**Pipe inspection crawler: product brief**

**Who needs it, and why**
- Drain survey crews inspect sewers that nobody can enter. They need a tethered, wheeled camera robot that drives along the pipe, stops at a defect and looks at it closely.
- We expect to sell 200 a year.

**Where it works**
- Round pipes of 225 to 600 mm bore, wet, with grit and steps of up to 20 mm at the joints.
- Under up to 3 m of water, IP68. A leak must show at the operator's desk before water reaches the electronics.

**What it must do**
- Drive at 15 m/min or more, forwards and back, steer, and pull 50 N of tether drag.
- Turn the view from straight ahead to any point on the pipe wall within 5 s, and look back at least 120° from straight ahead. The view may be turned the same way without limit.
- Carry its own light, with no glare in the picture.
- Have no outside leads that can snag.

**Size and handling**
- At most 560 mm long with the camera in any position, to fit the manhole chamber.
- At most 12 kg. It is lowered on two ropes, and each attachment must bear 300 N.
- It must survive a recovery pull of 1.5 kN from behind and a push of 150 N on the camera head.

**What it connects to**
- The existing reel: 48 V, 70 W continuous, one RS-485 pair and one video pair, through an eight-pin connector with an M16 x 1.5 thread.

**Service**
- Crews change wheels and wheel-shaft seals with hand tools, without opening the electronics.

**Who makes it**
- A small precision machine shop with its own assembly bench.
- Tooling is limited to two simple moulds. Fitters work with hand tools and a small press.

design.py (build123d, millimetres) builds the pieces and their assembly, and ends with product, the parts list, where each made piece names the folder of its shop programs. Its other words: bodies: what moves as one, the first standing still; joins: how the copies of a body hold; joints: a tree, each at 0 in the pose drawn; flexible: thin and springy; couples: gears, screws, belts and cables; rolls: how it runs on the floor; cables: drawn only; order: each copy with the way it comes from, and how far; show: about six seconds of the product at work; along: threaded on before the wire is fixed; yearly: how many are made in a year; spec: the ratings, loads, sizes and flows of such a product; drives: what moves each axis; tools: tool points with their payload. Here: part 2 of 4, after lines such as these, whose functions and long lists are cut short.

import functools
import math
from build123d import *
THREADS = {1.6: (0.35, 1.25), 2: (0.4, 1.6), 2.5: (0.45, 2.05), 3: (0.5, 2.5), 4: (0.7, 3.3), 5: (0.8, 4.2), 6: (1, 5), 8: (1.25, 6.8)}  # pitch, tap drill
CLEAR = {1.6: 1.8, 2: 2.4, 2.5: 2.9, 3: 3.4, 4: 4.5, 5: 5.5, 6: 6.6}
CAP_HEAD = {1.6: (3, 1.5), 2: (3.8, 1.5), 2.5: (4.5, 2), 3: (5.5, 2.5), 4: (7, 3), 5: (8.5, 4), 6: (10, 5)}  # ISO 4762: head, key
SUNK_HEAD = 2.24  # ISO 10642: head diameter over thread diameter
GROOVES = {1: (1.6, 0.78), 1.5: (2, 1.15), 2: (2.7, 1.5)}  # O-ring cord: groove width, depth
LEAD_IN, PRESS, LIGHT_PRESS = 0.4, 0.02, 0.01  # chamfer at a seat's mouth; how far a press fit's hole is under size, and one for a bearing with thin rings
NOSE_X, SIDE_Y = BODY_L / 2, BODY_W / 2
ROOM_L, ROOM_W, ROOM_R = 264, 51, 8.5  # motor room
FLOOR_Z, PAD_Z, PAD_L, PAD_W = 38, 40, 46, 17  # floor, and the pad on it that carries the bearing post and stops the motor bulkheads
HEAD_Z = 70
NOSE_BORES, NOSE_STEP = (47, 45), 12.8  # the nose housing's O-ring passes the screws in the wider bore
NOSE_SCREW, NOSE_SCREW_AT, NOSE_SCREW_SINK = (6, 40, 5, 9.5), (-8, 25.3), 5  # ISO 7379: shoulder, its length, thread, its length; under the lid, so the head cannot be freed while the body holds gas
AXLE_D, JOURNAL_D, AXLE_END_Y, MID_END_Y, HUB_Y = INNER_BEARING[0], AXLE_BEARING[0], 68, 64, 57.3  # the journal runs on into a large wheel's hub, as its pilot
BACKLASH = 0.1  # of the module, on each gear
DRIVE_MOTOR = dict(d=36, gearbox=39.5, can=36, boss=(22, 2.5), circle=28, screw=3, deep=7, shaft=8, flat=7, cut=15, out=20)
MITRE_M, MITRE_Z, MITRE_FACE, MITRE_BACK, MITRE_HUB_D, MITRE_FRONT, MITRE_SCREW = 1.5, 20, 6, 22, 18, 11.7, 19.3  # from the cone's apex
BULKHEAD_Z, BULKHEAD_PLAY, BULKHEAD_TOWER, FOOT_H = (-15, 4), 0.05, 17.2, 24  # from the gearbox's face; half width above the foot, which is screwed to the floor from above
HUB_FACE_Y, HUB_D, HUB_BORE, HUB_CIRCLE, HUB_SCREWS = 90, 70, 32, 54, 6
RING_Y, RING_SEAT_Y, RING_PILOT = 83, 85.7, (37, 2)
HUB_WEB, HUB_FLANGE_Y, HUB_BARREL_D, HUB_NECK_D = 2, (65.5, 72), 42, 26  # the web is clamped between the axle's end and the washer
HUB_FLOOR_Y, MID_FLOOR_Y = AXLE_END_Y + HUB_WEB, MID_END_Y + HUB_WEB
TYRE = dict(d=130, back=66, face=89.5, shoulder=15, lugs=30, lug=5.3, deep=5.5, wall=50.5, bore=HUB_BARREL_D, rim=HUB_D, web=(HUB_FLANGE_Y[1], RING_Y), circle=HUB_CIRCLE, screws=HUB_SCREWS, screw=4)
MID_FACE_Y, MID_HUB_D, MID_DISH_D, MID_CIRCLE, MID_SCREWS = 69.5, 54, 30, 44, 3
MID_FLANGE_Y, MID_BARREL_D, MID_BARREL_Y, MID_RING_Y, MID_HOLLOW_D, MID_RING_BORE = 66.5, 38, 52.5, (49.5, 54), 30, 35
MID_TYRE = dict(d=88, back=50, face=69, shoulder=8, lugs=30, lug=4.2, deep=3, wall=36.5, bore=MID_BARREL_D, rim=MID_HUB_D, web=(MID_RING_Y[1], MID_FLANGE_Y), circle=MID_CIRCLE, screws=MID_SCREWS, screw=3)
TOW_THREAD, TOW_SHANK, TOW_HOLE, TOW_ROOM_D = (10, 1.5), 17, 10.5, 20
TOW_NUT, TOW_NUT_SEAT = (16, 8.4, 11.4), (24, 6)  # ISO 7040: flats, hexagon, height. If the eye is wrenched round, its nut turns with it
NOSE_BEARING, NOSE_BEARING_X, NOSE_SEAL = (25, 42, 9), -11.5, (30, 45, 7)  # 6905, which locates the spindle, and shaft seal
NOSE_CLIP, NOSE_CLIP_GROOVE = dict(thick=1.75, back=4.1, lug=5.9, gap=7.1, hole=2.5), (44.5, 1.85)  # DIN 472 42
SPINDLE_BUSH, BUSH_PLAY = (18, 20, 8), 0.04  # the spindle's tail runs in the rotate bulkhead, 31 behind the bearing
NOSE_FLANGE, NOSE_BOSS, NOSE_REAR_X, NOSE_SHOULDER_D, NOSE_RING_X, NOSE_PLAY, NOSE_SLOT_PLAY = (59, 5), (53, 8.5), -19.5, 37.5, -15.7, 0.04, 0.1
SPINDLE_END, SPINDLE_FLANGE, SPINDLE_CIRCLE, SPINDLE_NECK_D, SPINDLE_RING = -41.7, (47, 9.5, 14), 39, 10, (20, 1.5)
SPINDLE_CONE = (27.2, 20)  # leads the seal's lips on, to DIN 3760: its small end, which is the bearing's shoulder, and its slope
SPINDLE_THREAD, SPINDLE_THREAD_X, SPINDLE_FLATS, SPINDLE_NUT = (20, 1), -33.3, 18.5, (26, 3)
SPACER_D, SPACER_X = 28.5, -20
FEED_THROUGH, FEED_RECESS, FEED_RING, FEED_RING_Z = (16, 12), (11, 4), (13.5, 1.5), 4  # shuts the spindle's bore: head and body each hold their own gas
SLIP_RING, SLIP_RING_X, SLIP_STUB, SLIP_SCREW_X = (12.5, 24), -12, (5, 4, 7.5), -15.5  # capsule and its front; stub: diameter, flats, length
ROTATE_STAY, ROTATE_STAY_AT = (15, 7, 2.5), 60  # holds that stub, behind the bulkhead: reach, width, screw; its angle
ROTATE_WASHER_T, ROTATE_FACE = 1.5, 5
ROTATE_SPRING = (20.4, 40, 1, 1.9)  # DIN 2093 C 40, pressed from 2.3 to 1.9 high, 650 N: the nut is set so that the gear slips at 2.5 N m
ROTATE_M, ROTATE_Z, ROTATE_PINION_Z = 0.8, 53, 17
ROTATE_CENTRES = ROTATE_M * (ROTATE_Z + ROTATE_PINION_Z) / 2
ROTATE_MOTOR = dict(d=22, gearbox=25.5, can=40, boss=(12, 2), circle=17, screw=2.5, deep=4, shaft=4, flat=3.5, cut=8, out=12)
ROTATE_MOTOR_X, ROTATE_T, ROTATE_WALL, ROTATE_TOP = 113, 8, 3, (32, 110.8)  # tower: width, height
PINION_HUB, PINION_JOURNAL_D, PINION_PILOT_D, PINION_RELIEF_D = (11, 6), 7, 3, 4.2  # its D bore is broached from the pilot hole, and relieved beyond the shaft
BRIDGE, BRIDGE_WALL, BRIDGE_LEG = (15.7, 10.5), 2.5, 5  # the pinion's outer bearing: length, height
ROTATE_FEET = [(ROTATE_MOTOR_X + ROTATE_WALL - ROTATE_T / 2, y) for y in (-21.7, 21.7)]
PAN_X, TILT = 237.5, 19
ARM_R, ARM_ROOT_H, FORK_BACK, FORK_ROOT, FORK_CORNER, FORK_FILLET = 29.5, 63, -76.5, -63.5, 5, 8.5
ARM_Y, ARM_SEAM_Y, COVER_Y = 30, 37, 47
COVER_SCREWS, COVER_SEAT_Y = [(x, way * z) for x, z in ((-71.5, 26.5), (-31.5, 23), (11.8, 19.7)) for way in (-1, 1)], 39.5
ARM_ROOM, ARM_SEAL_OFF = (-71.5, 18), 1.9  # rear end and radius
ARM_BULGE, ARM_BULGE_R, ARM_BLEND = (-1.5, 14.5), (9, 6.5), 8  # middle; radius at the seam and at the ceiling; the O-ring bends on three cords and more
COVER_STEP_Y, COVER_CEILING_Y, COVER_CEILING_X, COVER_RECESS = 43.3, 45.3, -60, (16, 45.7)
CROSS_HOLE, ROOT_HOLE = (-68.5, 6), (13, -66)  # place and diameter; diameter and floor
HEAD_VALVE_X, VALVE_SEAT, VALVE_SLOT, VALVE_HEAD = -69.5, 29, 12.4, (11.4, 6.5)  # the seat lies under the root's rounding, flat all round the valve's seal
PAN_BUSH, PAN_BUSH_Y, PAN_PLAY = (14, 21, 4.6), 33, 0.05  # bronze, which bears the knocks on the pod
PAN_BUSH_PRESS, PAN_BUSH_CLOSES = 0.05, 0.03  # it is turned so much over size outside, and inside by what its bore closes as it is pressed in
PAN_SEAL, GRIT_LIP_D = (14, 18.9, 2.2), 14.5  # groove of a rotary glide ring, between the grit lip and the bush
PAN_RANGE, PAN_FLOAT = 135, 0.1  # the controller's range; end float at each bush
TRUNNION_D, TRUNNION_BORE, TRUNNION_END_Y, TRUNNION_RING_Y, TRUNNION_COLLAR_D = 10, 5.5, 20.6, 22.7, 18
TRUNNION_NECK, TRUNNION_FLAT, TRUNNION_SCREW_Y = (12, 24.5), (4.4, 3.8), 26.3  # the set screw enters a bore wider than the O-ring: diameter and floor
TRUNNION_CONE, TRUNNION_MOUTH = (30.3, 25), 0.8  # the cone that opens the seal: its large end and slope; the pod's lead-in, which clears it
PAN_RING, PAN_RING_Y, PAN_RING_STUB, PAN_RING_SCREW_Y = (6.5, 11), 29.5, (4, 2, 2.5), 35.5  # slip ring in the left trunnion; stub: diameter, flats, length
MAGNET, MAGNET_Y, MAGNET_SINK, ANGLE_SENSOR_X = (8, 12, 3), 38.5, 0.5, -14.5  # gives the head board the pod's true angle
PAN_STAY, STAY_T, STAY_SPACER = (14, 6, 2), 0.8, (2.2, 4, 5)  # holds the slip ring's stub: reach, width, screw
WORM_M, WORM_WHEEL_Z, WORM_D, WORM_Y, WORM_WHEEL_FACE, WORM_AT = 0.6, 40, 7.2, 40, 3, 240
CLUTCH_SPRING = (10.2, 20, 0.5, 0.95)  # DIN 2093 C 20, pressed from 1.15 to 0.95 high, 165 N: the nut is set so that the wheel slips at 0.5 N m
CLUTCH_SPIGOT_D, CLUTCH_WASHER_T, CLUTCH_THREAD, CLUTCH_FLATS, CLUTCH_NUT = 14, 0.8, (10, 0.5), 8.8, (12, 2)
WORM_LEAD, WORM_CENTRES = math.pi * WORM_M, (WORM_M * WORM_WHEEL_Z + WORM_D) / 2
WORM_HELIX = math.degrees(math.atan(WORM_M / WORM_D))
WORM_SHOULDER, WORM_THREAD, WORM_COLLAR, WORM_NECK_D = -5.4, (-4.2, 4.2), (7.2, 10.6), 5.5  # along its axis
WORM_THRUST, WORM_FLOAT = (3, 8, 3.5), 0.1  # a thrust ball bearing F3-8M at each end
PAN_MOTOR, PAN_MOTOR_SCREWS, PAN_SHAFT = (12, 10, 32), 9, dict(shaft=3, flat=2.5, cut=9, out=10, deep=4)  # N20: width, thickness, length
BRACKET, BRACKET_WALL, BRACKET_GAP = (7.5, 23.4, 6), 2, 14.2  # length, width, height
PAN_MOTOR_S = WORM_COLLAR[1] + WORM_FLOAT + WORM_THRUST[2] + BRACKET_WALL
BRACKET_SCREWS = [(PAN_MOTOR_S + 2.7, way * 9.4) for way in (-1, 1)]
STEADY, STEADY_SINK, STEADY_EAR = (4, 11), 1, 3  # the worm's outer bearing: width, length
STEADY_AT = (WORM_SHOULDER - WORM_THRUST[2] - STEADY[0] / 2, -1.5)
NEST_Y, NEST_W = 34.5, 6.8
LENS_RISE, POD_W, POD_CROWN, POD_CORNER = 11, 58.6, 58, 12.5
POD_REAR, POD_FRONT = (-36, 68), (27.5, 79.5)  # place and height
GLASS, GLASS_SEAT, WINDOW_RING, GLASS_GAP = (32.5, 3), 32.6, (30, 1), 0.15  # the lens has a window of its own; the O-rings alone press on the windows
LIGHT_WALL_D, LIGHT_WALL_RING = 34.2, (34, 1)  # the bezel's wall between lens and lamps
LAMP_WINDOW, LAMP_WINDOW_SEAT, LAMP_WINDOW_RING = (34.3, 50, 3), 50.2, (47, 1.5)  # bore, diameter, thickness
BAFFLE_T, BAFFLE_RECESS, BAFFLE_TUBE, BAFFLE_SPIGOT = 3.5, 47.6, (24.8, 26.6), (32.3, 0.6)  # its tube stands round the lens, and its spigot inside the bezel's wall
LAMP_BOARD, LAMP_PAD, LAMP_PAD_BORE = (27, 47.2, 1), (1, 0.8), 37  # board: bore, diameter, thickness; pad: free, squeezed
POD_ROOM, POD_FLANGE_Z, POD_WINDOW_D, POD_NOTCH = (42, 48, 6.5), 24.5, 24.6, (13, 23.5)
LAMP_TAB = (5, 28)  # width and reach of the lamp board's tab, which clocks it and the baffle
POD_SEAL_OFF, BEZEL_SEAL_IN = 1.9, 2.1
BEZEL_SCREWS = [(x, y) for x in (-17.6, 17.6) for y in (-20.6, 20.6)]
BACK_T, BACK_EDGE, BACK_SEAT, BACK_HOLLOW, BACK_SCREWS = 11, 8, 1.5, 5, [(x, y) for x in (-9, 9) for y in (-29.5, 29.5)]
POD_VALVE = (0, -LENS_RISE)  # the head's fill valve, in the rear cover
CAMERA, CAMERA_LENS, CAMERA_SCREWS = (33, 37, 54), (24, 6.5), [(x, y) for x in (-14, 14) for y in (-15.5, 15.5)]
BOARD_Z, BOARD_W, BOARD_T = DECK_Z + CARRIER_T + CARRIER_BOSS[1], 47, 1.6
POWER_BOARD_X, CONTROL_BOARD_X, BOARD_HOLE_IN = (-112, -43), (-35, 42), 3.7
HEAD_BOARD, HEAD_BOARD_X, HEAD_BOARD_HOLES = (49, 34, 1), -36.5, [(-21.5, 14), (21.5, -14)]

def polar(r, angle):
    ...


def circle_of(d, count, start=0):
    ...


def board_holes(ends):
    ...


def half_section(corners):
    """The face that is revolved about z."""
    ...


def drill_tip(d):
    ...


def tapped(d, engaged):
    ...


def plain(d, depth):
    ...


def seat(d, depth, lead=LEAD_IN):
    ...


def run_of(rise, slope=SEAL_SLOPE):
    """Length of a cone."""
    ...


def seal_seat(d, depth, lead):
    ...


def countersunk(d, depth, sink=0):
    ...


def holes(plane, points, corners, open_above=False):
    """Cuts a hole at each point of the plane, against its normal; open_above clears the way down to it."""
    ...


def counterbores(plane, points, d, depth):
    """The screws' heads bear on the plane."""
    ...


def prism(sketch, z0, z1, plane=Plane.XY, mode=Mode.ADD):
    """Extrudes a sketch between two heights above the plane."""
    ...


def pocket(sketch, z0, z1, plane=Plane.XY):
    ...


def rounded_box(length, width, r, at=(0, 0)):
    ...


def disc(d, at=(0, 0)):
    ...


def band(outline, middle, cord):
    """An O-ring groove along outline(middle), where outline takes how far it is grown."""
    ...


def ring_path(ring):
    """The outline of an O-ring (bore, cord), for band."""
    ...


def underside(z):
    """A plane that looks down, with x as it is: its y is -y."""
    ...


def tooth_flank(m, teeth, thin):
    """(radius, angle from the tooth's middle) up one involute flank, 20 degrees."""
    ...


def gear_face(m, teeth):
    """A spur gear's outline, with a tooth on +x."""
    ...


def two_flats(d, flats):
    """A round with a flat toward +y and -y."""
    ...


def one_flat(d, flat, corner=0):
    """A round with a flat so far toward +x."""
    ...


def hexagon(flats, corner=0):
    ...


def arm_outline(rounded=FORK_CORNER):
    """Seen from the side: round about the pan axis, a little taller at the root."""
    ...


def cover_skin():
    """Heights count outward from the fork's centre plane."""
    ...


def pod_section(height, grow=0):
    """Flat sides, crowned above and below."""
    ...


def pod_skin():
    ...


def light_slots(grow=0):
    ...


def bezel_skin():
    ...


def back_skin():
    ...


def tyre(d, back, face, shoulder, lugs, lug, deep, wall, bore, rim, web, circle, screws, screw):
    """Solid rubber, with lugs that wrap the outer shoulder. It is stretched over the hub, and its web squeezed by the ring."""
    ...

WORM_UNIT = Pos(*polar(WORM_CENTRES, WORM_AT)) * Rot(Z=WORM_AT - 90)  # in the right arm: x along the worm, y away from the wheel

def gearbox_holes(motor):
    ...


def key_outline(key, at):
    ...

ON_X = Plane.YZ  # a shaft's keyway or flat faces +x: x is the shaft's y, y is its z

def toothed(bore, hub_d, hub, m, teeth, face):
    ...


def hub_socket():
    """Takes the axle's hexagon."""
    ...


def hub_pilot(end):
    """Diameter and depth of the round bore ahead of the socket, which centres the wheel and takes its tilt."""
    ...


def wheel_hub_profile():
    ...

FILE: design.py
def make_wheel_hub():
    with BuildPart() as hub:
        revolve(half_section(wheel_hub_profile()), Axis.Z)
        holes(underside(HUB_Y), [(0, 0)], seat(*hub_pilot(AXLE_END_Y), 0.3))
        pocket(hub_socket(), HUB_Y, AXLE_END_Y)
        holes(Plane.XY.offset(HUB_FLANGE_Y[1]), circle_of(HUB_CIRCLE, HUB_SCREWS), plain(4, HUB_FLANGE_Y[1] - HUB_FLANGE_Y[0]))
    return hub.part


def wheel_ring_profile():
    pilot, low = RING_PILOT[0] / 2 - 0.05, RING_Y - RING_PILOT[1]
    return [(HUB_BORE / 2, low), (pilot, low, 0.3), (pilot, RING_Y), (HUB_D / 2, RING_Y, 0.5), (HUB_D / 2, HUB_FACE_Y, 0.6), (HUB_BORE / 2, HUB_FACE_Y, 1.5)]


def make_wheel_ring():
    with BuildPart() as ring:
        revolve(half_section(wheel_ring_profile()), Axis.Z)
        counterbores(Plane.XY.offset(RING_SEAT_Y), circle_of(HUB_CIRCLE, HUB_SCREWS), 4, RING_SEAT_Y - RING_Y)
    return ring.part


def make_tyre():
    return tyre(**TYRE)


def middle_hub_profile():
    return [(CLEAR[6] / 2, HUB_Y), (MID_HOLLOW_D / 2, HUB_Y), (MID_HOLLOW_D / 2, MID_BARREL_Y, 0.5), (MID_BARREL_D / 2, MID_BARREL_Y, 0.4), (MID_BARREL_D / 2, MID_FLANGE_Y), (MID_HUB_D / 2, MID_FLANGE_Y, 0.4), (MID_HUB_D / 2, MID_FACE_Y, 0.6),
            (MID_DISH_D / 2 + 1, MID_FACE_Y), (MID_DISH_D / 2 - 1.5, MID_FLOOR_Y), (CLEAR[6] / 2, MID_FLOOR_Y)]


def make_middle_hub():
    with BuildPart() as hub:
        revolve(half_section(middle_hub_profile()), Axis.Z)
        holes(underside(HUB_Y), [(0, 0)], seat(*hub_pilot(MID_END_Y), 0.3))
        pocket(hub_socket(), HUB_Y, MID_END_Y)
        holes(Plane.XY.offset(MID_FACE_Y), circle_of(MID_CIRCLE, MID_SCREWS), plain(CLEAR[3], MID_FACE_Y - MID_FLANGE_Y))
    return hub.part


def middle_ring_profile():
    low, high = MID_RING_Y
    pilot = MID_BARREL_D / 2 + 0.05
    return [(MID_RING_BORE / 2, low, 0.3), (MID_HUB_D / 2, low, 0.5), (MID_HUB_D / 2, high, 0.4), (pilot, high, 0.3), (pilot, MID_BARREL_Y), (MID_RING_BORE / 2, MID_BARREL_Y)]


def make_middle_ring():
    with BuildPart() as ring:
        revolve(half_section(middle_ring_profile()), Axis.Z)
        holes(Plane.XY.offset(MID_RING_Y[1]), circle_of(MID_CIRCLE, MID_SCREWS), plain(3, MID_RING_Y[1] - MID_RING_Y[0]))
    return ring.part


def make_middle_tyre():
    return tyre(**MID_TYRE)


# ================================================================ rotate joint
def shaft_groove(r, z, cord=1.5):
    """Corners of an O-ring's groove in a shaft, toward +z."""
    width, deep = GROOVES[cord]
    return [(r, z - width / 2), (r - deep, z - width / 2), (r - deep, z + width / 2), (r, z + width / 2)]


NOSE_CLIP_X, NOSE_SEAL_X = NOSE_BEARING_X + NOSE_BEARING[2], NOSE_BOSS[1] - NOSE_SEAL[2]


def nose_housing_profile():
    (wide, r), step, (groove, slot) = ((d - NOSE_PLAY) / 2 for d in NOSE_BORES), 0.3 - NOSE_STEP, NOSE_CLIP_GROOVE
    bore, seal, shoulder = (NOSE_BEARING[1] - LIGHT_PRESS) / 2, NOSE_SEAL[1] / 2, NOSE_SHOULDER_D / 2
    return [(shoulder, NOSE_REAR_X), (r, NOSE_REAR_X, 0.6), *shaft_groove(r, NOSE_RING_X), (r, step), (wide, step, 0.3), (wide, 0), (NOSE_FLANGE[0] / 2, 0, 0.3), (NOSE_FLANGE[0] / 2, NOSE_FLANGE[1], 0.6),
            (NOSE_BOSS[0] / 2, NOSE_FLANGE[1]), (NOSE_BOSS[0] / 2, NOSE_BOSS[1], 0.5), (seal + LEAD_IN, NOSE_BOSS[1]), (seal, NOSE_BOSS[1] - run_of(LEAD_IN)), (seal, NOSE_SEAL_X), (bore, NOSE_SEAL_X, LEAD_IN),
            (bore, NOSE_CLIP_X + slot), (groove / 2, NOSE_CLIP_X + slot), (groove / 2, NOSE_CLIP_X), (bore, NOSE_CLIP_X), (bore, NOSE_BEARING_X), (shoulder, NOSE_BEARING_X)]


def make_nose_housing():
    """The nose screws' shoulders lie in its two cross grooves: they lock the head in, and keep the housing from turning."""
    along, aside = NOSE_SCREW_AT
    with BuildPart() as housing:
        revolve(half_section(nose_housing_profile()), Axis.Z)
        with BuildSketch(Plane.XZ):
            with Locations(*[(way * (aside - NOSE_SLOT_PLAY), along) for way in (-1, 1)]):
                SlotOverall(NOSE_SCREW[0] + NOSE_SLOT_PLAY, NOSE_SCREW[0], rotation=90)
        extrude(amount=aside, both=True, mode=Mode.SUBTRACT)
    return housing.part


# The slip clutch, from the bearing back: spacer, keyed washer, gear, keyed washer, spring, nut
ROTATE_GEAR_X = SPACER_X - ROTATE_WASHER_T - ROTATE_FACE
ROTATE_WASHERS_X = (SPACER_X - ROTATE_WASHER_T, ROTATE_GEAR_X - ROTATE_WASHER_T)
ROTATE_NUT_X, STEM_X, FEED_X = ROTATE_WASHERS_X[1] - ROTATE_SPRING[3], SPACER_X + 0.3, SPINDLE_FLANGE[2] - FEED_THROUGH[1] - 0.1
UNDER_SPINDLE = Plane((0, 0, 0), x_dir=(0, -1, 0), z_dir=(-1, 0, 0))


def spindle_profile():
    (d, back, front), (small, slope) = SPINDLE_FLANGE, SPINDLE_CONE
    tail, stem, r, land = (size[0] / 2 for size in (SPINDLE_BUSH, SPINDLE_THREAD, NOSE_BEARING, NOSE_SEAL))
    capsule, neck, mouth = SLIP_RING[0] / 2 + 0.03, SPINDLE_NECK_D / 2, FEED_THROUGH[0] / 2
    return [(capsule, SPINDLE_END, LEAD_IN), (tail, SPINDLE_END, 0.8), (tail, SPINDLE_THREAD_X), (stem, SPINDLE_THREAD_X + 0.6), (stem, STEM_X), (r, STEM_X, 0.5), (r, NOSE_CLIP_X),
            (small / 2, NOSE_CLIP_X), (land, NOSE_CLIP_X + run_of(land - small / 2, slope)), (land, back), (d / 2, back, 0.3), (d / 2, front, LEAD_IN),
            (mouth + 0.6, front), (mouth, front - run_of(0.6)), (mouth, FEED_X), (neck, FEED_X), (neck, SLIP_RING_X), (capsule, SLIP_RING_X)]


def make_spindle():
    _, back, front = SPINDLE_FLANGE
    r = NOSE_BEARING[0] / 2
    with BuildPart() as spindle:
        revolve(half_section(spindle_profile()), Axis.Z)
        pocket(disc(2 * r) - two_flats(2 * r, SPINDLE_FLATS), SPINDLE_END, STEM_X)
        holes(UNDER_SPINDLE.offset(r), [(0, SLIP_SCREW_X)], plain(3, r - 3))
        holes(underside(back), circle_of(SPINDLE_CIRCLE, 4, 45), countersunk(3, front - back))
    return spindle.part


def spacer_profile():
    bore = NOSE_BEARING[0] / 2 + 0.03
    return [(bore, SPACER_X, 0.2), (SPACER_D / 2, SPACER_X, 0.2), (SPACER_D / 2, NOSE_BEARING_X, 0.2), (bore, NOSE_BEARING_X, 0.2)]


def make_bearing_spacer():
    with BuildPart() as spacer:
        revolve(half_section(spacer_profile()), Axis.Z)
    return spacer.part


ROTATE_TEETH = (ROTATE_GEAR_X, ROTATE_GEAR_X + ROTATE_FACE)
ROTATE_GEAR = (SPINDLE_THREAD[0] + 0.05, ROTATE_SPRING[1], ROTATE_TEETH, ROTATE_M, ROTATE_Z, ROTATE_TEETH)
PINION_TEETH = tuple(NOSE_X + x + more - ROTATE_MOTOR_X for x, more in zip(ROTATE_TEETH, (-0.5, 0.5)))  # from the gearbox's face
PINION_SCREW, PINION_BORE, PINION_END = PINION_TEETH[0] - PINION_HUB[1] / 2, ROTATE_MOTOR["shaft"] + 0.02, ROTATE_WALL + BRIDGE[0]


def make_rotate_gear():
    return toothed(*ROTATE_GEAR)


def rotate_washer_outline():
    return disc(ROTATE_SPRING[1] + 0.2) - two_flats(SPINDLE_THREAD[0] + 0.2, SPINDLE_FLATS + 0.15)


def make_rotate_washer():
    with BuildPart() as washer:
        prism(rotate_washer_outline(), 0, ROTATE_WASHER_T)
    return washer.part


def reamed_blind(d, floor, way):
    """Corners from the axis to the floor of a reamed hole that leads toward +z (1) or -z (-1); the drill goes on 0.8."""
    drill = round(d - 0.2, 1)
    return [(0, floor + way * (0.8 + drill_tip(drill))), (drill / 2, floor + way * 0.8), (drill / 2, floor), (d / 2, floor)]


PINION_FLOOR, PINION_FLAT = ROTATE_MOTOR["out"] + 0.5, ROTATE_MOTOR["flat"] - ROTATE_MOTOR["shaft"] / 2 + 0.01


def pinion_profile(rim):
    (low, high), hub, journal = PINION_TEETH, PINION_HUB[0] / 2, PINION_JOURNAL_D / 2 - 0.02
    back, pilot, relief = low - PINION_HUB[1], PINION_PILOT_D / 2, PINION_RELIEF_D / 2
    return [(pilot, back, 0.8), (hub, back), (hub, low), (rim, low), (rim, high), (journal, high), (journal, PINION_END, 0.3), (relief, PINION_END), (relief, PINION_FLOOR),
            (pilot, PINION_FLOOR - drill_tip(PINION_RELIEF_D - PINION_PILOT_D))]


def make_rotate_pinion():
    """Its D bore carries the torque, and its journal runs in the pinion bridge."""
    with BuildPart() as pinion:
        revolve(half_section(pinion_profile(ROTATE_M * (ROTATE_PINION_Z / 2 - 1.3))), Axis.Z)
        prism(gear_face(ROTATE_M, ROTATE_PINION_Z) - disc(PINION_HUB[0]), *PINION_TEETH)
        pocket(one_flat(PINION_BORE, PINION_FLAT), 0, PINION_FLOOR)
        holes(ON_X.offset(PINION_HUB[0] / 2), [(0, PINION_SCREW)], plain(3, PINION_HUB[0] / 2))
    return pinion.part


BRIDGE_SCREWS = [(way * (ROTATE_TOP[0] - BRIDGE_LEG) / 2, 0) for way in (-1, 1)]


def bridge_outline():
    """A U round the pinion, standing on the bulkhead; y runs along the pinion."""
    length, width = BRIDGE[0], ROTATE_TOP[0]
    with BuildSketch() as outline:
        Rectangle(width, length, align=(Align.CENTER, Align.MIN))
        fillet(outline.vertices().group_by(Axis.Y)[-1], 2)
        add(rounded_box(width - 2 * BRIDGE_LEG, 2 * (length - BRIDGE_WALL), 2.1), mode=Mode.SUBTRACT)
    return outline.sketch


def make_pinion_bridge():
    with BuildPart() as bridge:
        prism(bridge_outline(), -BRIDGE[1] / 2, BRIDGE[1] / 2)
        holes(Plane.XZ.offset(BRIDGE_WALL - BRIDGE[0]), [(0, 0)], seat(PINION_JOURNAL_D, BRIDGE_WALL, 0.3))
        holes(Plane.XZ, BRIDGE_SCREWS, tapped(2.5, 4))
    return bridge.part


ROTATE_SHOULDER = FLOOR_Z + FOOT_H - HEAD_Z
ON_SHOULDERS = Plane((0, ROTATE_SHOULDER, ROTATE_WALL - ROTATE_T / 2), x_dir=(0, 0, 1), z_dir=(0, 1, 0))
FOOT_HOLES, ROTATE_STAY_SCREW = [(0, y) for _, y in ROTATE_FEET], polar(ROTATE_STAY[0], ROTATE_STAY_AT)


def rotate_bulkhead_outline():
    """About the spindle's axis."""
    half, low, shoulder, top, tower = ROOM_W / 2 - BULKHEAD_PLAY, FLOOR_Z - HEAD_Z, ROTATE_SHOULDER, ROTATE_TOP[1] - HEAD_Z, ROTATE_TOP[0] / 2
    right = [(half - 1, low), (half, low + 1), (half, shoulder), (tower, shoulder), (tower, top - 8), (tower - 8, top)]
    with BuildSketch() as outline:
        Polygon(*right, *[(-x, y) for x, y in right[::-1]], align=None)
        fillet([v for v in outline.vertices() if math.dist((abs(v.X), v.Y), (tower, shoulder)) < 0.01], 2.1)
    return outline.sketch


def make_rotate_bulkhead():
    back, motor = ROTATE_WALL - ROTATE_T, Plane((0, ROTATE_CENTRES, ROTATE_WALL))
    with BuildPart() as bulkhead:
        prism(rotate_bulkhead_outline(), back, ROTATE_WALL)
        holes(underside(back), [(0, -ROTATE_CENTRES)], seat(ROTATE_MOTOR["d"] + 0.4, -back))
        holes(underside(0), [(0, -ROTATE_CENTRES)], seat(ROTATE_MOTOR["boss"][0] + 0.05, ROTATE_WALL))
        holes(motor, gearbox_holes(ROTATE_MOTOR), plain(CLEAR[2.5], ROTATE_WALL))
        holes(motor, BRIDGE_SCREWS, plain(2.7, ROTATE_T))
        holes(underside(back), [(0, 0)], seat(SPINDLE_BUSH[1], ROTATE_T))
        holes(underside(back), [(ROTATE_STAY_SCREW[0], -ROTATE_STAY_SCREW[1])], tapped(ROTATE_STAY[2], 4.2))
        holes(ON_SHOULDERS, FOOT_HOLES, plain(CLEAR[4], FOOT_H))
    return bulkhead.part


def stay_outline(stub, reach, width, screw):
    """Its forked end takes the flats of a slip ring's stub."""
    d, flats, _ = stub
    with BuildSketch() as outline:
        add(rounded_box(reach + width, width, 1.5, (reach / 2, 0)))
        Rectangle(d + 0.6, flats + 0.1, mode=Mode.SUBTRACT)
        Rectangle(width, flats + 0.1, align=(Align.MAX, Align.CENTER), mode=Mode.SUBTRACT)
        with Locations((reach, 0)):
            Circle(screw / 2 + 0.1, mode=Mode.SUBTRACT)
    return outline.sketch


def make_rotate_stay():
    with BuildPart() as stay:
        prism(stay_outline(SLIP_STUB, *ROTATE_STAY), 0, STAY_T)
    return stay.part


# ================================================================ fork and pan joint
def arm_room(grow=0, bulge=ARM_BULGE_R[0]):
    """Inside the cover's O-ring; it bulges between the screws to take the worm's end."""
    rear, r, middles = ARM_ROOM[0] - grow, ARM_ROOM[1] + grow, [(ARM_BULGE[0], way * ARM_BULGE[1]) for way in (-1, 1)]
    with BuildSketch() as room:
        Circle(r)
        Rectangle(-rear, 2 * r, align=(Align.MAX, Align.CENTER))
        fillet(room.vertices().group_by(Axis.X)[0], 6 + grow)
        with Locations(*middles):
            Circle(bulge + grow)
        fillet([v for v in room.vertices() if abs(math.dist((v.X, abs(v.Y)), middles[1]) - bulge - grow) < 0.01], ARM_BLEND - grow)
    return room.sketch


def cover_ceiling():
    """The deeper part of the cover's hollow."""
    with BuildSketch() as ceiling:
        add(arm_room(bulge=ARM_BULGE_R[1]))
        with Locations((COVER_CEILING_X, 0)):
            Rectangle(40, 60, align=(Align.MAX, Align.CENTER), mode=Mode.SUBTRACT)
        fillet(ceiling.vertices().group_by(Axis.X)[0], 4.5)
    return ceiling.sketch


def make_arm_cover():
    with BuildPart() as cover:
        add(cover_skin())
        pocket(arm_room(), ARM_SEAM_Y, COVER_STEP_Y)
        pocket(cover_ceiling(), ARM_SEAM_Y, COVER_CEILING_Y)
        pocket(disc(COVER_RECESS[0]), ARM_SEAM_Y, COVER_RECESS[1])
        counterbores(Plane.XY.offset(COVER_SEAT_Y), COVER_SCREWS, 2.5, COVER_SEAT_Y - ARM_SEAM_Y)
    return cover.part

def worm_nests():
    """Hollows in the right arm under worm and motor."""
    start = WORM_SHOULDER - WORM_THRUST[2] - 0.9
    with BuildSketch() as nests:
        with Locations(WORM_UNIT):
            add(rounded_box(PAN_MOTOR_S + 3 - start, NEST_W, 2.2, ((PAN_MOTOR_S + 3 + start) / 2, 0)))
            add(rounded_box(PAN_MOTOR[2] + 4, PAN_MOTOR[0] + 1, 2.2, (PAN_MOTOR_S + PAN_MOTOR[2] / 2, 0)))
    return nests.sketch


STEADY_SCREW = (STEADY_AT[0], STEADY_AT[1] - (STEADY[1] - STEADY[0]) / 2)


def steady_outline(grow=0):
    with BuildSketch() as outline:
        with Locations(STEADY_AT):
            SlotOverall(STEADY[1] + 2 * grow, STEADY[0] + 2 * grow, rotation=90)
    return outline.sketch


def in_arm(points):
    """From the worm's frame to the right arm's."""
    return [tuple((WORM_UNIT * Pos(*p)).position)[:2] for p in points]


def head_board_screws():
    return [(HEAD_BOARD_X + x, y) for x, y in HEAD_BOARD_HOLES]


def head_board_relief():
    """Under the head board, which rests on its ends."""
    return rounded_box(HEAD_BOARD[0] - 12, HEAD_BOARD[1] + 1, 3, (HEAD_BOARD_X, 0))


FORK_REAR = Plane((FORK_BACK, 0, 0), x_dir=(0, -1, 0), z_dir=(-1, 0, 0))
FORK_SEAT = SPINDLE_FLANGE[2] - (PAN_X + FORK_BACK - NOSE_X)  # depth of the pilot for the spindle's flange
ARM_FACES = [Plane(Plane.XZ.location), Plane(Rot(X=180) * Plane.XZ.location)]  # right, left


def fork_gap():
    return rounded_box(2 * (ARM_R - FORK_ROOT), 2 * ARM_Y, FORK_FILLET, (ARM_R, 0))


def valve_slot():
    """Right across the root."""
    return rounded_box(30, VALVE_SLOT, 4.1, (HEAD_VALVE_X, 0))


def make_fork():
    with BuildPart() as fork:
        prism(arm_outline(), -ARM_SEAM_Y, ARM_SEAM_Y, Plane.XZ)
        pocket(fork_gap(), -ARM_ROOT_H, ARM_ROOT_H)
        holes(FORK_REAR, [(0, 0)], seat(SPINDLE_FLANGE[0] + 0.04, FORK_SEAT))
        holes(FORK_REAR, [(0, 0)], plain(ROOT_HOLE[0], ROOT_HOLE[1] - FORK_BACK))
        pocket(band(ring_path(SPINDLE_RING), 0, 1.5), -FORK_SEAT - GROOVES[1.5][1], 0, FORK_REAR)
        holes(FORK_REAR.offset(-FORK_SEAT), circle_of(SPINDLE_CIRCLE, 4, 45), tapped(3, 5.5))
        for arm in ARM_FACES:
            face = arm.offset(ARM_SEAM_Y)
            pocket(band(arm_room, ARM_SEAL_OFF, 1.5), -GROOVES[1.5][1], 0, face)
            holes(face, [(0, 0)], seat(PAN_BUSH[1], ARM_SEAM_Y - PAN_BUSH_Y, 0.3))
            holes(arm.offset(PAN_BUSH_Y), [(0, 0)], seat(*PAN_SEAL[1:], 0.3))
            holes(face, [(0, 0)], plain(GRIT_LIP_D, ARM_SEAM_Y - ARM_Y))
            holes(face, COVER_SCREWS, tapped(2.5, 3.5))
        right, left = (arm.offset(ARM_SEAM_Y) for arm in ARM_FACES)
        holes(right, [(CROSS_HOLE[0], 0)], plain(CROSS_HOLE[1], 2 * ARM_SEAM_Y))  # for the leads
        pocket(worm_nests(), NEST_Y - ARM_SEAM_Y, 0, right)
        pocket(WORM_UNIT * steady_outline(0.04), -STEADY_SINK, 0, right)
        holes(right, in_arm(BRACKET_SCREWS), tapped(2, 4))
        holes(right.offset(-STEADY_SINK), in_arm([STEADY_SCREW]), tapped(2, 3))
        pocket(head_board_relief(), -1, 0, left)
        holes(left, head_board_screws(), tapped(2, 3))
        holes(left, [(PAN_STAY[0], 0)], tapped(2, 4.2))
        pocket(valve_slot(), VALVE_SEAT, ARM_ROOT_H)
        top = Plane.XY.offset(VALVE_SEAT)
        holes(top, [(HEAD_VALVE_X, 0)], tapped(5, 5))
        holes(top, [(HEAD_VALVE_X, 0)], plain(3, VALVE_SEAT))  # gas way
    return fork.part


def pivot_bush_profile():
    bore, r, top = (PAN_BUSH[0] + PAN_BUSH_CLOSES) / 2, (PAN_BUSH[1] + PAN_BUSH_PRESS) / 2, PAN_BUSH_Y + PAN_BUSH[2]
    return [(bore, PAN_BUSH_Y, 0.2), (r, PAN_BUSH_Y, 0.3), (r, top, 0.2), (bore, top, 0.3)]


def make_pivot_bush():
    """Its inner face shuts the seal's groove, and its outer face takes the trunnion's thrust."""
    with BuildPart() as bush:
        revolve(half_section(pivot_bush_profile()), Axis.Z)
    return bush.part


PAN_SEAL_Y, TRUNNION_TRACK_D, TRUNNION_COLLAR_Y = PAN_BUSH_Y - PAN_SEAL[2], PAN_BUSH[0] - PAN_PLAY, PAN_BUSH_Y + PAN_BUSH[2] + PAN_FLOAT
WORM_WHEEL_Y = (WORM_Y - WORM_WHEEL_FACE / 2, WORM_Y + WORM_WHEEL_FACE / 2)
CLUTCH_STEM_Y, CLUTCH_NUT_Y = WORM_WHEEL_Y[1] - 0.2, WORM_WHEEL_Y[1] + CLUTCH_WASHER_T + CLUTCH_SPRING[3]
ON_SIDE = Plane((0, 0, 0), x_dir=(-1, 0, 0), z_dir=(0, 1, 0))  # a trunnion's upper side: y is its z


def trunnion_profile(driven):
    """It goes in from outside, through bush and seal. Its cone opens the seal, and its neck stops on a ledge of the pod's bore.
    The driven one carries the worm wheel in its slip clutch, the other the slip ring and the magnet."""
    bore, pin, neck, track, collar = (d / 2 for d in (TRUNNION_BORE, TRUNNION_D - 0.02, TRUNNION_NECK[0] - 0.04, TRUNNION_TRACK_D, TRUNNION_COLLAR_D))
    step, (cone, slope) = TRUNNION_NECK[1], TRUNNION_CONE
    shank = [(bore, TRUNNION_END_Y, 0.3), (pin, TRUNNION_END_Y, 0.3), *shaft_groove(pin, TRUNNION_RING_Y), (pin, step), (neck, step), (neck, cone - run_of(track - neck, slope)), (track, cone), (track, TRUNNION_COLLAR_Y)]
    if driven:
        face, rim, spigot, stem, end = WORM_WHEEL_Y[0], CLUTCH_SPRING[1] / 2, CLUTCH_SPIGOT_D / 2, CLUTCH_THREAD[0] / 2, CLUTCH_NUT_Y + CLUTCH_NUT[1]
        return shank + [(rim, TRUNNION_COLLAR_Y), (rim, face), (spigot, face), (spigot, CLUTCH_STEM_Y, 0.3), (stem, CLUTCH_STEM_Y), (stem, end, 0.3), (bore, end, 0.3)]
    end, recess, capsule = MAGNET_Y + MAGNET_SINK, MAGNET[1] / 2 + 0.03, PAN_RING[0] / 2 + 0.03
    return shank + [(collar, TRUNNION_COLLAR_Y), (collar, end), (recess, end), (recess, MAGNET_Y), (capsule, MAGNET_Y, 0.3), (capsule, PAN_RING_Y), (bore, PAN_RING_Y)]


def trunnion(driven):
    with BuildPart() as pin:
        revolve(half_section(trunnion_profile(driven)), Axis.Z)
        with Locations((0, -TRUNNION_FLAT[0], TRUNNION_SCREW_Y)):  # for the set screw
            Box(10, 3, TRUNNION_FLAT[1], align=(Align.CENTER, Align.MAX, Align.CENTER), mode=Mode.SUBTRACT)
        if driven:
            pocket(disc(CLUTCH_SPIGOT_D) - two_flats(CLUTCH_SPIGOT_D, CLUTCH_FLATS), CLUTCH_STEM_Y, COVER_Y)
        else:
            holes(ON_SIDE.offset(PAN_BUSH[0] / 2), [(0, PAN_RING_SCREW_Y)], plain(2, PAN_BUSH[0] / 2))
    return pin.part


def make_drive_trunnion():
    return trunnion(True)


def make_cable_trunnion():
    return trunnion(False)


WORM_WHEEL = (CLUTCH_SPIGOT_D + 0.05, CLUTCH_SPRING[1], WORM_WHEEL_Y, WORM_M, WORM_WHEEL_Z, WORM_WHEEL_Y)


def make_worm_wheel():
    twist = math.degrees(WORM_WHEEL_FACE * math.tan(math.radians(WORM_HELIX)) / (WORM_M * WORM_WHEEL_Z / 2))
    with BuildPart() as wheel:
        teeth = Solid.extrude_linear_with_rotation(gear_face(WORM_M, WORM_WHEEL_Z), (0, 0, 0), (0, 0, WORM_WHEEL_FACE), twist)
        add(Pos(Z=WORM_WHEEL_Y[0]) * Rot(Z=-twist / 2) * teeth)
        for face in (Plane.XY.offset(WORM_WHEEL_Y[1]), underside(WORM_WHEEL_Y[0])):
            holes(face, [(0, 0)], seat(WORM_WHEEL[0], WORM_WHEEL_FACE, 0.3))
    return wheel.part


def clutch_washer_outline():
    return disc(CLUTCH_SPRING[1] + 0.6) - two_flats(CLUTCH_THREAD[0] + 0.2, CLUTCH_FLATS + 0.15)


def make_clutch_washer():
    with BuildPart() as washer:
        prism(clutch_washer_outline(), 0, CLUTCH_WASHER_T)
    return washer.part


def make_slip_ring_stay():
    with BuildPart() as stay:
        prism(stay_outline(PAN_RING_STUB, *PAN_STAY), 0, STAY_T)
    return stay.part


WORM_ROOT, WORM_TIP = WORM_D / 2 - 1.25 * WORM_M, WORM_D / 2 + WORM_M
WORM_GAP = WORM_LEAD / 2 + 0.04 - 2 * 1.25 * WORM_M * math.tan(math.radians(20))  # at the root
WORM_SCREW, WORM_BORE, WORM_FLOOR = sum(WORM_COLLAR) / 2, PAN_SHAFT["shaft"] + 0.02, PAN_MOTOR_S - PAN_SHAFT["out"] - 0.5


def worm_profile():
    """Its journal is turned on it, and runs in the steady."""
    front, (start, end), (low, rear), neck, journal = STEADY_AT[0] - STEADY[0] / 2, WORM_THREAD, WORM_COLLAR, WORM_NECK_D / 2, WORM_THRUST[0] / 2 - 0.01
    return [(0, front), (journal, front, 0.3), (journal, WORM_SHOULDER), (neck, WORM_SHOULDER), (neck, start), (WORM_TIP, start), (WORM_TIP, end), (neck, end), (neck, low),
            (WORM_TIP - 0.2, low), (WORM_TIP - 0.2, rear), (WORM_BORE / 2, rear, 0.2), *reamed_blind(WORM_BORE, WORM_FLOOR, -1)[::-1]]


def make_worm():
    """Single start, right hand; the groove passes +x at z = 0."""
    flare = (WORM_TIP + 0.2 - WORM_ROOT) * math.tan(math.radians(20))
    gap = Face(Wire.make_polygon([(WORM_ROOT, 0, -WORM_GAP / 2), (WORM_TIP + 0.2, 0, -WORM_GAP / 2 - flare), (WORM_TIP + 0.2, 0, WORM_GAP / 2 + flare), (WORM_ROOT, 0, WORM_GAP / 2)]))
    turn = Solid.sweep(gap, Wire([Edge.make_helix(WORM_LEAD, WORM_LEAD, WORM_D / 2)]), is_frenet=True)
    with BuildPart() as worm:
        revolve(Rot(Z=45) * half_section(worm_profile()), Axis.Z)
        for k in range(-3, 3):
            add(Pos(Z=k * WORM_LEAD) * turn, mode=Mode.SUBTRACT)
        holes(Plane((0, WORM_TIP, WORM_SCREW), z_dir=(0, 1, 0)), [(0, 0)], plain(2, WORM_TIP))
    return worm.part


def bracket_outline():
    """A U round the motor's gearbox. x runs along the worm."""
    length, width, _ = BRACKET
    with BuildSketch() as outline:
        add(rounded_box(length, width, 2, (PAN_MOTOR_S - BRACKET_WALL + length / 2, 0)))
        add(rounded_box(20, BRACKET_GAP, 1.1, (PAN_MOTOR_S + 10, 0)), mode=Mode.SUBTRACT)
    return outline.sketch


def on_worm_axis(s):
    return Plane((s, 0, WORM_Y - ARM_SEAM_Y), x_dir=(0, 1, 0), z_dir=(1, 0, 0))


PAN_MOTOR_HOLES = [(way * PAN_MOTOR_SCREWS / 2, 0) for way in (-1, 1)]
BRACKET_FACE = -on_worm_axis(PAN_MOTOR_S - BRACKET_WALL)  # the thrust bearing lies on it


def make_pan_motor_bracket():
    with BuildPart() as bracket:
        prism(bracket_outline(), 0, BRACKET[2])
        holes(Plane.XY.offset(BRACKET[2]), BRACKET_SCREWS, plain(2.2, BRACKET[2]))
        holes(on_worm_axis(PAN_MOTOR_S), [(0, 0)], plain(4.2, BRACKET_WALL))
        holes(BRACKET_FACE, PAN_MOTOR_HOLES, countersunk(1.6, BRACKET_WALL))
    return bracket.part


def steady_ear():
    """Cut down for the screw's head."""
    return rounded_box(12, 10, 2.5, (STEADY_SCREW[0], STEADY_SCREW[1] - 2.9))


def make_worm_steady():
    """Carries the worm's far end and backs its thrust bearing."""
    with BuildPart() as steady:
        prism(steady_outline(), -STEADY_SINK, BRACKET[2])
        pocket(steady_ear(), STEADY_EAR - STEADY_SINK, BRACKET[2])
        holes(Plane.XY.offset(STEADY_EAR - STEADY_SINK), [STEADY_SCREW], plain(2.2, STEADY_EAR))
        holes(on_worm_axis(STEADY_AT[0] + STEADY[0] / 2), [(0, 0)], plain(WORM_THRUST[0] + 0.05, STEADY[0]))
    return steady.part


# ================================================================ camera pod
def pod_room(grow=0):
    return rounded_box(POD_ROOM[0] + 2 * grow, POD_ROOM[1] + 2 * grow, POD_ROOM[2] + grow)


def pod_window():
    """For the lens, with a notch for the lamp's lead."""
    with BuildSketch() as window:
        Circle(POD_WINDOW_D / 2)
        add(rounded_box(POD_NOTCH[0], POD_NOTCH[1], 3.2, (0, POD_NOTCH[1] / 2)))
    return window.sketch


def bezel_seal(grow=0):
    return pod_section(POD_FRONT[1], grow - BEZEL_SEAL_IN)


CAMERA_SINK, SET_SCREW_MOUTH = 0.3, -24
TRUNNION_SCREWS = [(way * TRUNNION_SCREW_Y, 0) for way in (-1, 1)]
POD_SIDES = [Plane((way * POD_W / 2, -LENS_RISE, 0), x_dir=(0, 1, 0), z_dir=(way, 0, 0)) for way in (1, -1)]  # left, right
POD_UNDER = Plane((0, SET_SCREW_MOUTH, 0), x_dir=(1, 0, 0), z_dir=(0, -1, 0))


def set_screw_notches():
    """Open to the sides."""
    return [rounded_box(12, 5, 2.2, (x + math.copysign(3.8, x), y)) for x, y in TRUNNION_SCREWS]


NECK_DEEP = POD_W / 2 - TRUNNION_NECK[1]


def make_pod_shell():
    rear, front = POD_REAR[0], POD_FRONT[0]
    with BuildPart() as shell:
        add(pod_skin())
        pocket(pod_room(), rear, POD_FLANGE_Z)
        pocket(pod_window(), POD_FLANGE_Z, front)
        pocket(band(pod_room, POD_SEAL_OFF, 1.5), rear, rear + GROOVES[1.5][1])
        pocket(band(bezel_seal, 0, 1.5), front - GROOVES[1.5][1], front)
        holes(underside(rear), BACK_SCREWS, tapped(2.5, 3.5))
        holes(Plane.XY.offset(front), BEZEL_SCREWS, plain(2.2, front - POD_FLANGE_Z))
        holes(Plane.XY.offset(front), CAMERA_SCREWS, countersunk(2, front - POD_FLANGE_Z, CAMERA_SINK))
        for side in POD_SIDES:
            holes(side, [(0, 0)], seal_seat(TRUNNION_NECK[0], NECK_DEEP, TRUNNION_MOUTH))
            holes(side.offset(-NECK_DEEP), [(0, 0)], seal_seat(TRUNNION_D, TRUNNION_NECK[1] - POD_ROOM[0] / 2, LEAD_IN))
        for notch in set_screw_notches():
            pocket(notch, 0, 20, POD_UNDER)
        holes(POD_UNDER, TRUNNION_SCREWS, plain(3, -SET_SCREW_MOUTH - LENS_RISE))
    return shell.part


LAMP_Z, BAFFLE_DEEP = POD_FRONT[0] + LAMP_PAD[1], LAMP_PAD[1] + LAMP_BOARD[2]
LAMP_WINDOW_Z = POD_FRONT[0] + BAFFLE_T  # back of the lamp window
GLASS_Z, LIGHT_WALL_Z = LAMP_WINDOW_Z + BAFFLE_SPIGOT[1], LAMP_WINDOW_Z + 0.1
GLASS_FRONT, LAMP_FRONT = GLASS_Z + GLASS[1], LAMP_WINDOW_Z + LAMP_WINDOW[2]
LAMP_REBATE = GROOVES[1][0] - GLASS_GAP


def window_grooves():
    """Outline, the window's front and the cord of the O-ring at the rim of each seat."""
    return [(disc(rim) - disc(rim - 2 * GROOVES[cord][0]), front, cord) for rim, front, cord in ((GLASS_SEAT, GLASS_FRONT, WINDOW_RING[1]), (LAMP_WINDOW_SEAT, LAMP_FRONT, LAMP_WINDOW_RING[1]))]


def lamp_tab(grow=0):
    return rounded_box(LAMP_TAB[0] + 2 * grow, 8 + 2 * grow, 1.5 + grow, (0, LAMP_TAB[1] - 4))


def make_bezel():
    """Its wall parts the lens's window from the lamps', right down to the baffle."""
    back = POD_FRONT[0]
    with BuildPart() as bezel:
        add(bezel_skin())
        holes(underside(back), [(0, 0)], seat(LAMP_WINDOW_SEAT, LIGHT_WALL_Z - back, 0.3))
        pocket(disc(LAMP_WINDOW_SEAT) - disc(LIGHT_WALL_D), LIGHT_WALL_Z, LAMP_FRONT + GLASS_GAP)
        pocket(disc(GLASS_SEAT), LIGHT_WALL_Z, GLASS_FRONT + GLASS_GAP)
        for groove, front, cord in window_grooves():
            pocket(groove, front, front + GROOVES[cord][1])
        pocket(lamp_tab(0.15), back, back + BAFFLE_DEEP + 0.3)
        holes(underside(back), BEZEL_SCREWS, tapped(2, 5))
    return bezel.part


def lamp_window_profile():
    bore, d, thick = LAMP_WINDOW
    rebate = LIGHT_WALL_D / 2 + GROOVES[1][1]
    return [(bore / 2, 0), (d / 2, 0, 0.2), (d / 2, thick, 0.2), (rebate + 0.2, thick), (rebate, thick - run_of(0.2)), (rebate, thick - LAMP_REBATE), (bore / 2, thick - LAMP_REBATE)]


def make_lamp_window():
    """A clear ring behind the four slots; its rebate takes the O-ring on the bezel's wall."""
    with BuildPart() as window:
        revolve(half_section(lamp_window_profile()), Axis.Z)
    return window.part


def make_light_baffle():
    """Keeps the lamps' glare from the lens; its slots are left bright, and reflect. It lies on the lamp board and takes its heat.
    Its rim and its tube stand on the shell, and alone set the squeeze of the windows' O-rings."""
    bore, tube = BAFFLE_TUBE
    with BuildPart() as baffle:
        prism(disc(LAMP_WINDOW[1]) - disc(bore) - light_slots(), 0, BAFFLE_T)
        prism(disc(BAFFLE_SPIGOT[0]) - disc(bore), BAFFLE_T, BAFFLE_T + BAFFLE_SPIGOT[1])
        pocket(disc(BAFFLE_RECESS) + lamp_tab(0.15) - disc(tube), 0, BAFFLE_DEEP)
    return baffle.part


def lamp_pad_outline():
    """Open where the lamp board's socket is."""
    return disc(LAMP_BOARD[1]) - disc(LAMP_PAD_BORE) - rounded_box(POD_NOTCH[0], 20, 1, (0, POD_NOTCH[1]))


def make_lamp_pad():
    """Presses the lamp board into the baffle, and leads its heat to the shell."""
    with BuildPart() as pad:
        prism(lamp_pad_outline(), 0, LAMP_PAD[0])
    return pad.part


def make_pod_rear_cover():
    seam = POD_REAR[0]
    with BuildPart() as cover:
        add(back_skin())
        pocket(pod_room(-2), seam - BACK_HOLLOW, seam)
        counterbores(underside(seam - BACK_SEAT), BACK_SCREWS, 2.5, BACK_SEAT)
        holes(Plane.XY.offset(seam - BACK_HOLLOW), [POD_VALVE], plain(5, BACK_T - BACK_HOLLOW))  # M5 for the fill valve
    return cover.part


# ================================================================ circuit boards, bare
def long_board(ends):
    middle = sum(ends) / 2
    with BuildPart() as board:
        prism(rounded_box(ends[1] - ends[0], BOARD_W, 2), 0, BOARD_T)
        holes(Plane.XY.offset(BOARD_T), [(x - middle, y) for x, y in board_holes(ends)], plain(2.7, BOARD_T))
    return board.part


def make_power_board():
    return long_board(POWER_BOARD_X)


def make_control_board():
    return long_board(CONTROL_BOARD_X)


def make_head_board():
    with BuildPart() as board:
        prism(rounded_box(*HEAD_BOARD[:2], 2), 0, HEAD_BOARD[2])
        holes(Plane.XY.offset(HEAD_BOARD[2]), HEAD_BOARD_HOLES, plain(2.2, HEAD_BOARD[2]))
    return board.part


def make_lamp_board():
    with BuildPart() as board:
        prism(disc(LAMP_BOARD[1]) + lamp_tab() - disc(LAMP_BOARD[0]), 0, LAMP_BOARD[2])
    return board.part


# ================================================================ bought parts
def turned(corners):
    with BuildPart() as part:
        revolve(half_section(corners), Axis.Z)
    return part.part


def socket_screw(corners, key, top, deep):
    with BuildPart() as screw:
        revolve(half_section(corners), Axis.Z)
        pocket(hexagon(key), top - deep, top)
    return screw.part


def shank(d, length):
    return [(0, -length), (d / 2, -length, 0.12 * d)]


@functools.cache
def cap_screw(d, length):  # ISO 4762
    head, key = CAP_HEAD[d]
    return socket_screw([*shank(d, length), (d / 2, 0), (head / 2, 0), (head / 2, d, 0.09 * d), (0, d)], key, d, 0.55 * d)


@functools.cache
def sunk_screw(d, length):  # ISO 10642
    head = SUNK_HEAD * d / 2
    return socket_screw([*shank(d, length), (d / 2, d / 2 - head), (head, 0), (0, 0)], 0.65 * d, 0, 0.44 * d)


@functools.cache
def set_screw(d, length):  # ISO 4026
    return socket_screw([*shank(d, length), (d / 2, 0), (0, 0)], d / 2, 0, 0.39 * length)


def button_screw(d, length):  # ISO 7380
    crown = [(0.95, 0), (0.95, 0.085), (0.865, 0.22), (0.665, 0.415), (0.43, 0.55), (0, 0.55)]
    wide = {3: 1, 6: 0.92}[d]
    return socket_screw([*shank(d, length), (d / 2, 0), *[(r * d * wide, z * d) for r, z in crown]], 2 * d / 3, 0.55 * d, 0.35 * d)


def sleeve(bore, d, length, edge=0.3):
    return turned([(bore / 2, 0, edge), (d / 2, 0, edge), (d / 2, length, edge), (bore / 2, length, edge)])


def bearing_rings(bore, d, width):
    split = bore / 2 + 0.16 * (d - bore)
    return (turned([(bore / 2, 0, 0.2), (split, 0), (split, width), (bore / 2, width, 0.2)]),
            turned([(split + 0.05, 0), (d / 2, 0, 0.3), (d / 2, width, 0.3), (split + 0.05, width)]))


def dowel(d, length):  # ISO 2338
    return turned([(0, 0), (d / 2, 0, d / 10), (d / 2, length, d / 10), (0, length)])


def parallel_key(key):  # DIN 6885 A, lying in a keyway on +x of a shaft
    with BuildPart() as part:
        prism(key_outline(key, (0, 0)), 0, key[0], ON_X)
    return part.part


def shaft_seal(bore, d, width):
    """Type DC: two sprung lips back to back. Its rubber rim is 0.2 over the bore, and the lips are drawn as they sit."""
    r, room = bore / 2, (d + 0.2 - bore) / 2
    half = [(0, 0.22), (0.25, 0.05), (0.45, 0.15), (0.4, 0.42), (0.72, 0.42), (0.76, 0), (0.93, 0), (1, 0.1)]
    return turned([(r + a * room, b * width) for a, b in [(0.22, 0.5), *half, *[(a, 1 - b) for a, b in half[::-1]]]])


def glide_ring(shaft, groove, width):
    """A PTFE ring on the shaft, and round it the O-ring that presses it on; it stands on z = 0, in its groove."""
    wall, cord = 1, 1.78
    with BuildPart() as ring:
        with BuildSketch(Plane.XZ):
            with Locations((shaft / 2, width / 2)):
                Rectangle(wall, width - 0.1, align=(Align.MIN, Align.CENTER))
            with Locations((groove / 2 + 0.15 - cord / 2, width / 2)):
                Circle(cord / 2)
        revolve(axis=Axis.Z)
    return ring.part


def circlip(groove, thick, back, lug, gap, hole):  # DIN 472, sprung into its groove
    r, ears = groove / 2, [(way * (gap / 2 + hole), lug - hole - groove / 2 + 1) for way in (-1, 1)]
    with BuildPart() as ring:
        with BuildSketch():
            Circle(r + back)
            with Locations((0, -0.2 * back)):
                Circle(r - 0.8 * back, mode=Mode.SUBTRACT)
            with Locations(*ears):
                Circle(hole)
                Circle(hole / 2, mode=Mode.SUBTRACT)
            Circle(r, mode=Mode.INTERSECT)
            Rectangle(gap + 0.2, groove, align=(Align.CENTER, Align.MAX), mode=Mode.SUBTRACT)
        extrude(amount=thick)
    return ring.part


def disc_spring(bore, d, thick, high):  # DIN 2093, as it sits, with its top on z = 0
    return turned([(d / 2, -high), (d / 2, thick - high), (bore / 2, 0), (bore / 2, -thick)])


def thrust_bearing(bore, d, high):
    """The shaft washer with the caged balls, and the housing washer, on z = 0."""
    washer = 1
    return (turned([(bore / 2 + 0.3, washer + 0.03), (d / 2 - 0.3, washer + 0.03), (d / 2 - 0.3, high - washer), (d / 2, high - washer), (d / 2, high, 0.15), (bore / 2, high, 0.1), (bore / 2, high - washer), (bore / 2 + 0.3, high - washer)]),
            sleeve(bore + 0.2, d, washer, 0.15))


def make_nose_screw():  # ISO 7379; its head bears on z = 0
    d, length, thread_d, thread_length = NOSE_SCREW
    return socket_screw([*shank(thread_d, length + thread_length), (thread_d / 2, -length), (d / 2 - 0.01, -length, 0.3), (d / 2 - 0.01, 0), (5, 0), (5, 4.5, 0.4), (0, 4.5)], 3, 4.5, 2.5)


def panel_nut(d, flats, high):
    with BuildPart() as nut:
        prism(hexagon(flats) - disc(d), 0, high)
    return nut.part


def make_tow_nut():  # ISO 7040
    (flats, low, high), r = TOW_NUT, TOW_THREAD[0] / 2
    with BuildPart() as nut:
        revolve(half_section([(r, 0), (flats / 2, 0), (0.6 * flats, 1), (0.6 * flats, low - 1), (flats / 2, low), (flats / 2 - 0.5, low), (flats / 2 - 0.5, high, 1.1), (r, high)]), Axis.Z)
        prism(hexagon(flats), 0, high, mode=Mode.INTERSECT)
    return nut.part


def o_ring(bore, cord):
    with BuildPart() as ring:
        Torus((bore + cord) / 2, cord / 2)
    return ring.part


def laid_ring(outline, cord):
    """An O-ring as it lies in a groove that isn't round."""
    path = outline.face().outer_wire()
    with BuildPart() as ring:
        sweep(Plane(path @ 0, z_dir=path % 0) * Face(Wire.make_circle(cord / 2)), path)
    return ring.part


def ring_name(outline, cord):
    return f"O-ring {round(outline.face().outer_wire().length / math.pi - cord)} x {cord}, NBR 70, laid in its groove"


def gearmotor(d, gearbox, can, boss, circle, screw, deep, shaft, **_):
    """Planetary gearbox and motor; the face on z = 0."""
    r, end = d / 2, -gearbox - can
    with BuildPart() as unit:
        revolve(half_section([(0, end), (r - 0.1, end, 1), (r - 0.1, -gearbox - 0.5), (r - 0.5, -gearbox - 0.5), (r - 0.5, -gearbox), (r, -gearbox), (r, 0, 0.4), (boss[0] / 2, 0), (boss[0] / 2, boss[1], 0.3), (shaft / 2 + 0.03, boss[1]), (shaft / 2 + 0.03, -deep), (0, -deep)]), Axis.Z)
        holes(Plane.XY, circle_of(circle, 4, 45), plain(screw, deep))
    return unit.part


def gearmotor_shaft(shaft, flat, cut, out, deep, **_):
    with BuildPart() as part:
        revolve(half_section([(0, -deep), (shaft / 2, -deep), (shaft / 2, out, 0.3), (0, out)]), Axis.Z)
        with Locations((flat - shaft / 2, 0, out)):
            Box(shaft, shaft, cut, align=(Align.MIN, Align.CENTER, Align.MAX), mode=Mode.SUBTRACT)
    return part.part


def gearmotor_threads(motor):
    return [{"male": False, "d": motor["screw"], "pitch": THREADS[motor["screw"]][0], "from": [x, y, 0], "to": [x, y, -motor["deep"]]} for x, y in gearbox_holes(motor)]


def make_pan_motor():
    """N20 with its open gearbox and encoder; the face on z = 0."""
    width, thick, length = PAN_MOTOR
    with BuildPart() as motor:
        prism(rounded_box(width, thick, 0.5), -9, 0)
        prism(disc(width) & rounded_box(width + 2, thick, 0.5), -24, -9)
        prism(disc(4), 3 - length, 0.8)
        prism(rounded_box(width, thick, 0.5), -27, -26)
        prism(disc(7.6), -length, 3 - length)
        holes(Plane.XY.offset(0.8), [(0, 0)], plain(3.06, 4.8))
        holes(Plane.XY, PAN_MOTOR_HOLES, plain(1.6, 1.6))
    return motor.part


def make_mitre_gear():
    """Stock gear with a D bore. The cone's apex is the origin, and a tooth lies on +x."""
    pitch, cone = MITRE_M * MITRE_Z / 2, MITRE_M * MITRE_Z / 2 * math.sqrt(2)
    on_cone = lambda out, share: ((pitch + out / math.sqrt(2)) * share, (pitch - out / math.sqrt(2)) * share)
    toe, root = 1 - MITRE_FACE / cone, on_cone(-1.6 * MITRE_M, 1)
    back_teeth = MITRE_Z * math.sqrt(2)  # of the spur gear on the back cone
    flank = tooth_flank(MITRE_M, back_teeth, BACKLASH * MITRE_M)
    flank.append((flank[-1][0] + 0.5, flank[-1][1] - 0.8))

    def corner(r, angle, share):
        radius, height = on_cone(r - cone, share)
        return Vector(*polar(radius, angle * math.sqrt(2)), height)

    side = [(r, 180 / back_teeth - a) for r, a in flank]
    gap = Solid.make_loft([Wire.make_polygon([Plane((pitch * s, 0, pitch * s), z_dir=(1, 0, 1)).intersect(Axis((0, 0, 0), corner(r, way * a, s))) for way, run in ((1, side), (-1, side[::-1])) for r, a in run]) for s in (toe - 0.1, 1.1)], ruled=True)
    bore = DRIVE_MOTOR["shaft"] + 0.02
    with BuildPart() as gear:
        revolve(half_section([(0, MITRE_FRONT), ((2 * pitch * toe - MITRE_FRONT), MITRE_FRONT), on_cone(MITRE_M, toe), on_cone(MITRE_M, 1), root, (MITRE_HUB_D / 2, root[1]), (MITRE_HUB_D / 2, MITRE_BACK, 0.4), (0, MITRE_BACK)]), Axis.Z)
        add([Rot(Z=(k + 0.5) * 360 / MITRE_Z) * gap for k in range(MITRE_Z)], mode=Mode.SUBTRACT)
        pocket(one_flat(bore, DRIVE_MOTOR["flat"] - DRIVE_MOTOR["shaft"] / 2 + 0.02), 0, MITRE_BACK)
        holes(ON_X.offset(MITRE_HUB_D / 2), [(0, MITRE_SCREW)], plain(3, MITRE_HUB_D / 2))
    return gear.part


def make_spindle_nut():
    d, high = SPINDLE_NUT
    with BuildPart() as nut:
        add(sleeve(SPINDLE_THREAD[0], d, high))
        with PolarLocations(d / 2, 4):
            Box(3, 4, 3 * high, mode=Mode.SUBTRACT)
    return nut.part
